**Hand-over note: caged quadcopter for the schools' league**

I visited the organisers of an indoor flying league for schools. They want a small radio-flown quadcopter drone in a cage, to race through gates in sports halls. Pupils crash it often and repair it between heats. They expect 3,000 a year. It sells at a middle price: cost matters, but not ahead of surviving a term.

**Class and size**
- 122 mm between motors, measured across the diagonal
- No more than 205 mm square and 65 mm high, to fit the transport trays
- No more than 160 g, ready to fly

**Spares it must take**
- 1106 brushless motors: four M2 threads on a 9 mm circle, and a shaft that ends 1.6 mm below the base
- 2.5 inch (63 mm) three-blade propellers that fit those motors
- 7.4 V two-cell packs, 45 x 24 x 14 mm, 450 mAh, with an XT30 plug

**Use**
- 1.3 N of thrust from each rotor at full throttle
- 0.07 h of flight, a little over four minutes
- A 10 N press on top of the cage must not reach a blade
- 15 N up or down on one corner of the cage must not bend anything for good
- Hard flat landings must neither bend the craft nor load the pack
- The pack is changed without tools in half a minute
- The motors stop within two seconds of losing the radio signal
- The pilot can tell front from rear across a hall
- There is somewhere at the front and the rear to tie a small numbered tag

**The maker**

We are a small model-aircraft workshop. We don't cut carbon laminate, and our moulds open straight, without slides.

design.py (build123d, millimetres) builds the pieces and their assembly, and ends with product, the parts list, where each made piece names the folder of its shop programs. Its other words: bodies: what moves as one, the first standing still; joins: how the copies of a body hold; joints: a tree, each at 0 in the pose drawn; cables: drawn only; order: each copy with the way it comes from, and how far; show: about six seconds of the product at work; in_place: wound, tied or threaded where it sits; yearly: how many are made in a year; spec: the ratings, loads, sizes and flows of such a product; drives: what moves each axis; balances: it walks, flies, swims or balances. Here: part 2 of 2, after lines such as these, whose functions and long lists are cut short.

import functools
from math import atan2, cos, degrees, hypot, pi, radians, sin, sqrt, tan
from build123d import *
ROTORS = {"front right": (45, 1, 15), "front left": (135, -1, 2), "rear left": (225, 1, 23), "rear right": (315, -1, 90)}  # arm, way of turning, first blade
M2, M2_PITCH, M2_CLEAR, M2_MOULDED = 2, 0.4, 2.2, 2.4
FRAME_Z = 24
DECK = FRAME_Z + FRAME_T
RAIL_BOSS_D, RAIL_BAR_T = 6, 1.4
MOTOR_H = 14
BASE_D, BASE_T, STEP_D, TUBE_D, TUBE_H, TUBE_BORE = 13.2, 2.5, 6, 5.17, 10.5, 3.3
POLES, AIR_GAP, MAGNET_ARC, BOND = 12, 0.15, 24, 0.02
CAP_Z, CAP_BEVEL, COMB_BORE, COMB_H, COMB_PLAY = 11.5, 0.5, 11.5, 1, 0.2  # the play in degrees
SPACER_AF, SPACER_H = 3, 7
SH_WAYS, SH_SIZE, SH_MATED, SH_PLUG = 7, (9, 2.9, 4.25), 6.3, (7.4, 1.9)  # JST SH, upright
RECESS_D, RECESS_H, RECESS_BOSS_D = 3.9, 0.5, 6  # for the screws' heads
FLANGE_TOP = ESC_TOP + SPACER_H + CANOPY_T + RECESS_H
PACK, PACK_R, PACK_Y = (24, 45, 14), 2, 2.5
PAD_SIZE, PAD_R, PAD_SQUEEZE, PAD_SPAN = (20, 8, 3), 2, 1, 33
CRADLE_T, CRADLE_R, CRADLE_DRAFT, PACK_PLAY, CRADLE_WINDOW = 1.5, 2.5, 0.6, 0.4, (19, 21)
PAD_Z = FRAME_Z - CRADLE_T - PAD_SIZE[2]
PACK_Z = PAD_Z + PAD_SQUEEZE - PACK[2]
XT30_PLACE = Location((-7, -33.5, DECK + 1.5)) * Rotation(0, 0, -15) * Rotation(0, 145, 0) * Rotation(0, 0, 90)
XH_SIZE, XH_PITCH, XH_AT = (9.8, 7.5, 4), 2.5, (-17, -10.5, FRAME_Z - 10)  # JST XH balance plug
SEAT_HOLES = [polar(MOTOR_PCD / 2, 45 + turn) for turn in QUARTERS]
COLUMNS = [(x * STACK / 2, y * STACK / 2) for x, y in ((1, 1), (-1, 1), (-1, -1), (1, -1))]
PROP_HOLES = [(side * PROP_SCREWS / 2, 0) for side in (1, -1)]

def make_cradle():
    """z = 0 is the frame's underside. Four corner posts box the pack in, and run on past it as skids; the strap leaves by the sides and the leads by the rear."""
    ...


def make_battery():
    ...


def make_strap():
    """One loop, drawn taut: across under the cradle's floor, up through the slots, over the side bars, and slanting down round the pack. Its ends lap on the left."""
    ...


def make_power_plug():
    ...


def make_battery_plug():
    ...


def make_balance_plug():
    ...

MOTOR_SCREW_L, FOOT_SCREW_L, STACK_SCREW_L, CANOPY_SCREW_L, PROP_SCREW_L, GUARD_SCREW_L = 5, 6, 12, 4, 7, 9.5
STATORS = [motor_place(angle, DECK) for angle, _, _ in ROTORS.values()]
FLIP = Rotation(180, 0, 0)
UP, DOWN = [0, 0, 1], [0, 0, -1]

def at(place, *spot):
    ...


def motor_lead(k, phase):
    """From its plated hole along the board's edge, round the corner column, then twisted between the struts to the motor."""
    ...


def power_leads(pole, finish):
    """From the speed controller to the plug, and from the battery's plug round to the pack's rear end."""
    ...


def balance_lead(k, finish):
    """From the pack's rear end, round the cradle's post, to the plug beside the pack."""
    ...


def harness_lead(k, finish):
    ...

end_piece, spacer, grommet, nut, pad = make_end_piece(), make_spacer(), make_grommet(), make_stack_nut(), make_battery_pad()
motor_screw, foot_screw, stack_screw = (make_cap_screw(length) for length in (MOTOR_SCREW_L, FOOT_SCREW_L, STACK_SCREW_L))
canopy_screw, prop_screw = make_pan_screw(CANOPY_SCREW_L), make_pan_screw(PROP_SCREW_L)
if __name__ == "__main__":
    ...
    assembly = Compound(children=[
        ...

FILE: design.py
        *[Location((*spot, FRAME_Z - CRADLE_T)) * FLIP * stack_screw for spot in COLUMNS],  # Stack screw
        *[Location((*spot, DECK + RAIL_BAR_T)) * nut for spot in COLUMNS],  # Stack nut
        *[Location((*spot, FLANGE_TOP - RECESS_H)) * canopy_screw for spot in COLUMNS],  # Canopy screw
        Location((0, 0, FRAME_Z)) * make_cradle(),  # Cradle-1
        *[Location((0, PACK_Y + side * PAD_SPAN / 2, PAD_Z)) * pad for side in (1, -1)],  # Battery pad
        Location((0, PACK_Y, PACK_Z)) * make_battery(),  # Battery-1
        Location((0, 0, 0)) * make_strap(),  # Strap-1
        XT30_PLACE * make_power_plug(),  # Power plug-1
        XT30_PLACE * make_battery_plug(),  # Battery plug-1
        Location(XH_AT, (0, 0, 90)) * FLIP * make_balance_plug(),  # Balance plug-1
    ])


def copies(name, k, each=1):
    """The copies of a piece that belong to motor k (0 to 3)."""
    return [f"{name}-{k * each + n + 1}" for n in range(each)]


def every(name, count):
    return copies(name, 0, count)


def prop(k):
    return f"Propeller {'CW' if k % 2 else 'CCW'}-{k // 2 + 1}"


def thread(male, start, end):
    return [{"male": male, "d": M2, "pitch": M2_PITCH, "from": start, "to": end}]


def motor_parts(k):
    """Motor k as it is bought."""
    counts = {"Motor base": 1, "Stator core": 1, "Stator winding": 1, "Lead sleeve": 1, "Bearing outer ring": 2, **TURNING_PARTS}
    return [c for piece, each in counts.items() for c in copies(piece, k, each)]


TURNING_PARTS = {"Bell cap": 1, "Flux ring": 1, "Magnet": POLES, "Shaft": 1, "Shim": 1, "Shaft clip": 1, "Bearing inner ring": 2}
OUTRUNNER = "brushless outrunner motor 1106, 6000 rpm/V, 7.4 V 5 A, 8 A peak, balanced, with three 26 AWG silicone leads"
PROPELLER = "three-blade propeller 2.5 x 2 inch, T-mount, balanced"
ANODISED = "#1d1e22 anodised"
STAKING = "neutral-cure silicone staking compound"
JST_SH = "JST SH connector, 7 ways, 1 A"
XT30 = "XT30U connector pair, 15 A, 30 A peak"

product = {
    "name": "Caged competition quadcopter, 122 mm",
    "yearly": 3000,
    "pieces": {
        "Frame": {"folder": "frame", "material": "aluminium 7075-T6", "finish": ANODISED},
        "Guard": {"folder": "guard", "material": "PA6-GF30", "finish": "#222327 plastic"},
        "Canopy": {"folder": "canopy", "material": "PC", "finish": "#a8240f plastic"},
        "End piece": {"folder": "end_piece", "material": "PA6-GF30", "finish": "#6b6664 plastic"},
        "Foot": {"folder": "foot", "material": "PA6", "finish": "#4a4a4e plastic"},
        "Cradle": {"folder": "cradle", "material": "PA6", "finish": "#222327 plastic"},
        "Speed controller": {"folder": "speed_controller", "material": "FR4", "finish": "black plastic"},
        "Flight controller": {"folder": "flight_controller", "material": "FR4", "finish": "black plastic"},
        "Battery pad": {"folder": "battery_pad", "material": "foam", "finish": "black foam"},
        "Propeller CCW": {"bought": f"{PROPELLER}, anticlockwise", "material": "PC", "finish": "clear", "grams": 0.7},
        "Propeller CW": {"bought": f"{PROPELLER}, clockwise", "material": "PC", "finish": "clear", "grams": 0.7},
        # The next twelve pieces are one bought motor, of 8 g.
        "Motor base": {"bought": OUTRUNNER, "material": "aluminium 7075-T6", "finish": ANODISED, "grams": 0.9,
                       "threads": [t for spot in SEAT_HOLES for t in thread(False, [*spot, 0], [*spot, BASE_T])]},
        "Bell cap": {"bought": OUTRUNNER, "material": "aluminium 7075-T6", "finish": ANODISED, "grams": 0.8,
                     "threads": [t for spot in PROP_HOLES for t in thread(False, [*spot, MOTOR_H], [*spot, CAP_Z])]},
        "Flux ring": {"bought": OUTRUNNER, "material": "mild steel S235", "finish": "blackened steel", "grams": 1.55},
        "Shaft": {"bought": OUTRUNNER, "material": "stainless steel 420", "finish": "stainless steel", "grams": 0.3},
        "Stator core": {"bought": OUTRUNNER, "material": "electrical steel M270-35A", "finish": "steel", "grams": 2},
        "Stator winding": {"bought": OUTRUNNER, "material": "copper", "finish": "copper", "grams": 1.3},
        "Lead sleeve": {"bought": OUTRUNNER, "finish": "black rubber", "grams": 0.05},
        "Magnet": {"bought": OUTRUNNER, "finish": "nickel", "grams": 0.07},
        # The balls and shields are drawn as one with the outer ring
        "Bearing outer ring": {"bought": OUTRUNNER, "material": "bearing steel 100Cr6", "finish": "steel", "grams": 0.11},
        "Bearing inner ring": {"bought": OUTRUNNER, "material": "bearing steel 100Cr6", "finish": "steel", "grams": 0.03},
        "Shim": {"bought": OUTRUNNER, "material": "brass C260", "finish": "brass", "grams": 0.005},
        "Shaft clip": {"bought": OUTRUNNER, "material": "spring steel", "finish": "blackened steel", "grams": 0.01},
        # Every M2 screw is bought with a nylon locking patch, which the standard names can't say
        # The motor screws and the spacers are tightened to 0.06 N m, and whatever bears on plastic to 0.03 N m (11 MPa).
        "Motor screw": {"bought": f"ISO4762 M2x{MOTOR_SCREW_L}", "finish": "blackened steel"},
        "Foot screw": {"bought": f"ISO4762 M2x{FOOT_SCREW_L}", "finish": "blackened steel"},
        "Stack screw": {"bought": f"ISO4762 M2x{STACK_SCREW_L}", "finish": "blackened steel"},
        "Stack nut": {"bought": "ISO4032 M2", "finish": "steel"},
        "Guard screw": {"bought": f"TAPPING 2.2x{GUARD_SCREW_L}", "finish": "blackened steel"},
        "Propeller screw": {"bought": f"pan head screw GB/T 823 M2x{PROP_SCREW_L}, with locking patch", "material": "bolt steel 23MnB4", "finish": "blackened steel", "grams": 0.22,
                            "threads": thread(True, [0, 0, 0], [0, 0, -PROP_SCREW_L])},
        "Canopy screw": {"bought": f"pan head screw GB/T 823 M2x{CANOPY_SCREW_L}, with locking patch", "material": "stainless steel 304", "finish": "stainless steel", "grams": 0.16,
                         "threads": thread(True, [0, 0, 0], [0, 0, -CANOPY_SCREW_L])},
        "Spacer": {"bought": "hexagon brass standoff M2 x 7, 3 across flats, tapped through", "material": "brass C360", "finish": "brass", "grams": 0.3,
                   "threads": thread(False, [0, 0, 0], [0, 0, SPACER_H])},
        "Grommet": {"bought": "silicone damping grommet 3.2 x 5.4 x 7.5", "material": "silicone", "finish": "#30343a rubber", "grams": 0.1},
        "Capacitor": {"bought": "low-ESR electrolytic capacitor 330 uF 16 V, 6.3 x 11", "finish": "black plastic", "grams": 0.6},
        "Lead bead": {"bought": STAKING, "material": "silicone", "finish": "#30343a rubber", "grams": 0.1},
        "Harness socket": {"bought": JST_SH, "finish": "#e8e0c8 plastic", "grams": 0.15},
        "Harness plug": {"bought": JST_SH, "finish": "white plastic", "grams": 0.15},
        "Receiver": {"bought": "2.4 GHz ExpressLRS receiver module with ceramic antenna, 5 V 0.1 A", "finish": "#1c4a8c plastic", "grams": 0.6},
        "Tail lamp": {"bought": "red 5 mm LED, 2 V 20 mA, leads cropped", "finish": "#6e0d08 plastic", "grams": 0.2},
        # Like all flight packs it has no cut-off board or fuse. The pilot is warned at 3.5 V a cell and lands; a balancing charger fills it.
        "Battery": {"bought": "lithium polymer pack 2S 7.4 V 450 mAh 80C, with balance lead", "finish": "black plastic", "grams": 28},
        "Strap": {"bought": "back-to-back hook-and-loop strap 13 x 180 x 1.5", "material": "fabric", "finish": "black fabric", "grams": 1.5},
        "Power plug": {"bought": XT30, "finish": "#c9a21a plastic", "grams": 2},
        "Battery plug": {"bought": XT30, "finish": "#c9a21a plastic", "grams": 1},
        "Balance plug": {"bought": "JST XH balance plug, 3 ways", "finish": "white plastic", "grams": 0.3},
    },
    "bodies": {"frame": ["Frame-1"], **{f"{name} rotor": [
        prop(k), *copies("Propeller screw", k, 2), *(c for piece, each in TURNING_PARTS.items() for c in copies(piece, k, each))] for k, name in enumerate(ROTORS)}},
    "joins": [
        ["Capacitor-1", "Speed controller-1", "solder"], ["Harness socket-1", "Speed controller-1", "solder"],
        ["Harness socket-2", "Flight controller-1", "solder"], ["Receiver-1", "Flight controller-1", "solder"], ["Tail lamp-1", "Flight controller-1", "solder"],
        ["Lead bead-1", "Speed controller-1", "glue"], *[[pad, "Cradle-1", "glue"] for pad in every("Battery pad", 2)],
        # Pulled to 10 N, the strap presses the pack on its pads with 14 N. It closes on itself with hooks and loops
        ["Strap-1", "Battery-1", "tie"], ["Strap-1", "Frame-1", "tie"],
    ],
    "joints": [{"name": name, "type": "hinge", "on": "frame", "moves": f"{name} rotor", "at": at(STATORS[k], 0, 0, MOTOR_H), "axis": UP} for k, name in enumerate(ROTORS)],
    # Direct drive at 1.6 mN m an ampere. Hover: 18,000 rpm, 2 A. Full throttle, for seconds: 35,000 rpm, 6.4 A. Rated 5 A; 8 A while spinning up, or 7 A if all four do.
    # A motor loses 1.5 W in hover and 11 W at full throttle; its propeller blows 7 to 13 m/s through the bell's and the base's vents.
    "drives": [{"joint": name, "by": [f"Stator core-{k + 1}", f"Flux ring-{k + 1}"], "rated": 0.008, "peak": 0.013, "speed": 35000 * 6} for k, name in enumerate(ROTORS)],
    "balances": True,
    # Supply rails
    #   VBAT  7.4 V, 4.5 A in hover, 26 A at full throttle, 28.3 A at most while all four spin up, as the firmware ramps their throttle:
    #         pack (36 A) -> XT30 (the main switch) -> 20 AWG pair -> 0.5 milliohm shunt on the speed controller -> bridges and gate drivers.
    #   VAUX  7.4 V, 0.3 A: VBAT -> 1 A fuse -> harness -> flight controller.
    #   +3V3 on the speed controller, 25 mA: linear regulator, for its four processors and the shunt's amplifier.
    #   +5V on the flight controller, 0.3 A: step-down converter, or USB on the bench; for the receiver, the lamps, the buzzer and the 3.3 V regulator.
    #   +3V3 on the flight controller, 0.1 A: processor, inertial sensor and barometer.
    # Each motor: one gate driver and three-phase bridge of the speed controller (12 A), through three twisted 26 AWG silicone leads (6.5 A rms at the peak).
    #   They are soldered into plated holes at the board's edge: no plug that fits between the boards bears that current.
    # Rotor position: from the idle phase's voltage, on the same leads; a bridge shuts off when its rotor is blocked. There are no encoders, brakes or fans.
    # Throttle signals and the measured current: seven-way flat harness between the boards. The sensors and the receiver are on the flight controller.
    # USB: both data lines pass a TVS array beside the socket on their way to the processor.
    # Low pack: the flight controller sounds its buzzer, and sends volts and used charge to the transmitter. It doesn't land by itself.
    # Stop: the transmitter's arming switch, or a second without signal, opens all four bridges; pulling the XT30 isolates the pack.
    # Arming, warnings, the throttle ramp (Betaflight's throttle smoothing, slowed on the bench) and stall shut-off are the work of stock firmware (Betaflight, BLHeli_S), loaded by USB and the programming pads
    "cables": [
        *[motor_lead(k, phase) for k in range(4) for phase in range(3)],
        *power_leads("plus", "#a01818 rubber"), *power_leads("minus", "black rubber"),
        *[balance_lead(k, finish) for k, finish in enumerate(("black rubber", "white rubber", "#a01818 rubber"))],
        *[harness_lead(k, finish) for k, finish in enumerate(("#a01818 rubber", "black rubber", *(SH_WAYS - 2) * ["white rubber"]))],
    ],
    "order": [
        {"put": ["Cradle-1"]},
        {"put": every("Battery pad", 2), "from": DOWN, "travel": 25},
        {"put": ["Frame-1"], "from": UP, "travel": 10},
        {"put": every("End piece", 2), "from": UP, "travel": 15},
        {"put": every("Stack screw", 4), "from": DOWN, "travel": 35},
        {"put": every("Stack nut", 4), "from": UP, "travel": 10},
        *[step for k in range(4) for step in ({"put": motor_parts(k), "from": UP, "travel": 10}, {"put": copies("Motor screw", k, 2), "from": DOWN, "travel": 15})],
        *[step for k in range(4) for step in ({"put": copies("Foot", k), "from": DOWN, "travel": 10}, {"put": copies("Foot screw", k, 2), "from": DOWN, "travel": 30})],
        {"group": "speed controller", "steps": [
            {"put": ["Speed controller-1"]}, {"put": ["Harness socket-1", "Capacitor-1"], "from": UP, "travel": 8}, {"put": ["Lead bead-1"], "in_place": "poured"}]},
        {"put": ["@speed controller"], "from": UP, "travel": 30},
        # The spacers are run down on the stack screws with a nut driver; then the motors' leads are soldered in from above.
        {"put": every("Spacer", 4), "from": UP, "travel": 10},
        {"group": "flight controller", "steps": [
            {"put": ["Flight controller-1"]}, {"put": ["Harness socket-2", "Receiver-1", "Tail lamp-1"], "from": UP, "travel": 8}, {"put": every("Grommet", 4), "from": DOWN, "travel": 8}]},
        {"put": ["@flight controller"], "from": UP, "travel": 20},
        {"put": every("Harness plug", 2), "from": UP, "travel": 15},
        {"put": ["Canopy-1"], "from": UP, "travel": 20},
        {"put": every("Canopy screw", 4), "from": UP, "travel": 20},
        {"put": [prop(k) for k in range(4)], "from": UP, "travel": 15},
        {"put": every("Propeller screw", 8), "from": UP, "travel": 15},
        {"put": ["Guard-1"], "from": UP, "travel": 40},
        {"put": every("Guard screw", 4), "from": DOWN, "travel": 15},
        {"put": ["Battery-1", "Balance plug-1"], "from": DOWN, "travel": 25},
        # The open strap is laid across the cradle and threaded through the slots just before the pack goes in, and closed here
        {"put": ["Strap-1"], "in_place": "wound"},
        # One half comes on the speed controller's leads and the other on the pack's; here they are plugged together
        {"put": ["Power plug-1", "Battery plug-1"], "from": DOWN, "travel": 30},
    ],
    "show": [{"light": True, "seconds": 0.5},
             {"move": {name: way * 360 for name, (_, way, _) in ROTORS.items()}, "seconds": 1.5},
             {"move": {name: way * 3600 for name, (_, way, _) in ROTORS.items()}, "seconds": 4, "steady": True}],
    "spec": {"grams": 145, "volts": 7.4, "run_hours": 0.07, "size": [183, 183, None],
             "loads": [{"on": f"Bell cap-{k + 1}", "newtons": 1.3, "way": UP} for k in range(4)]},
}
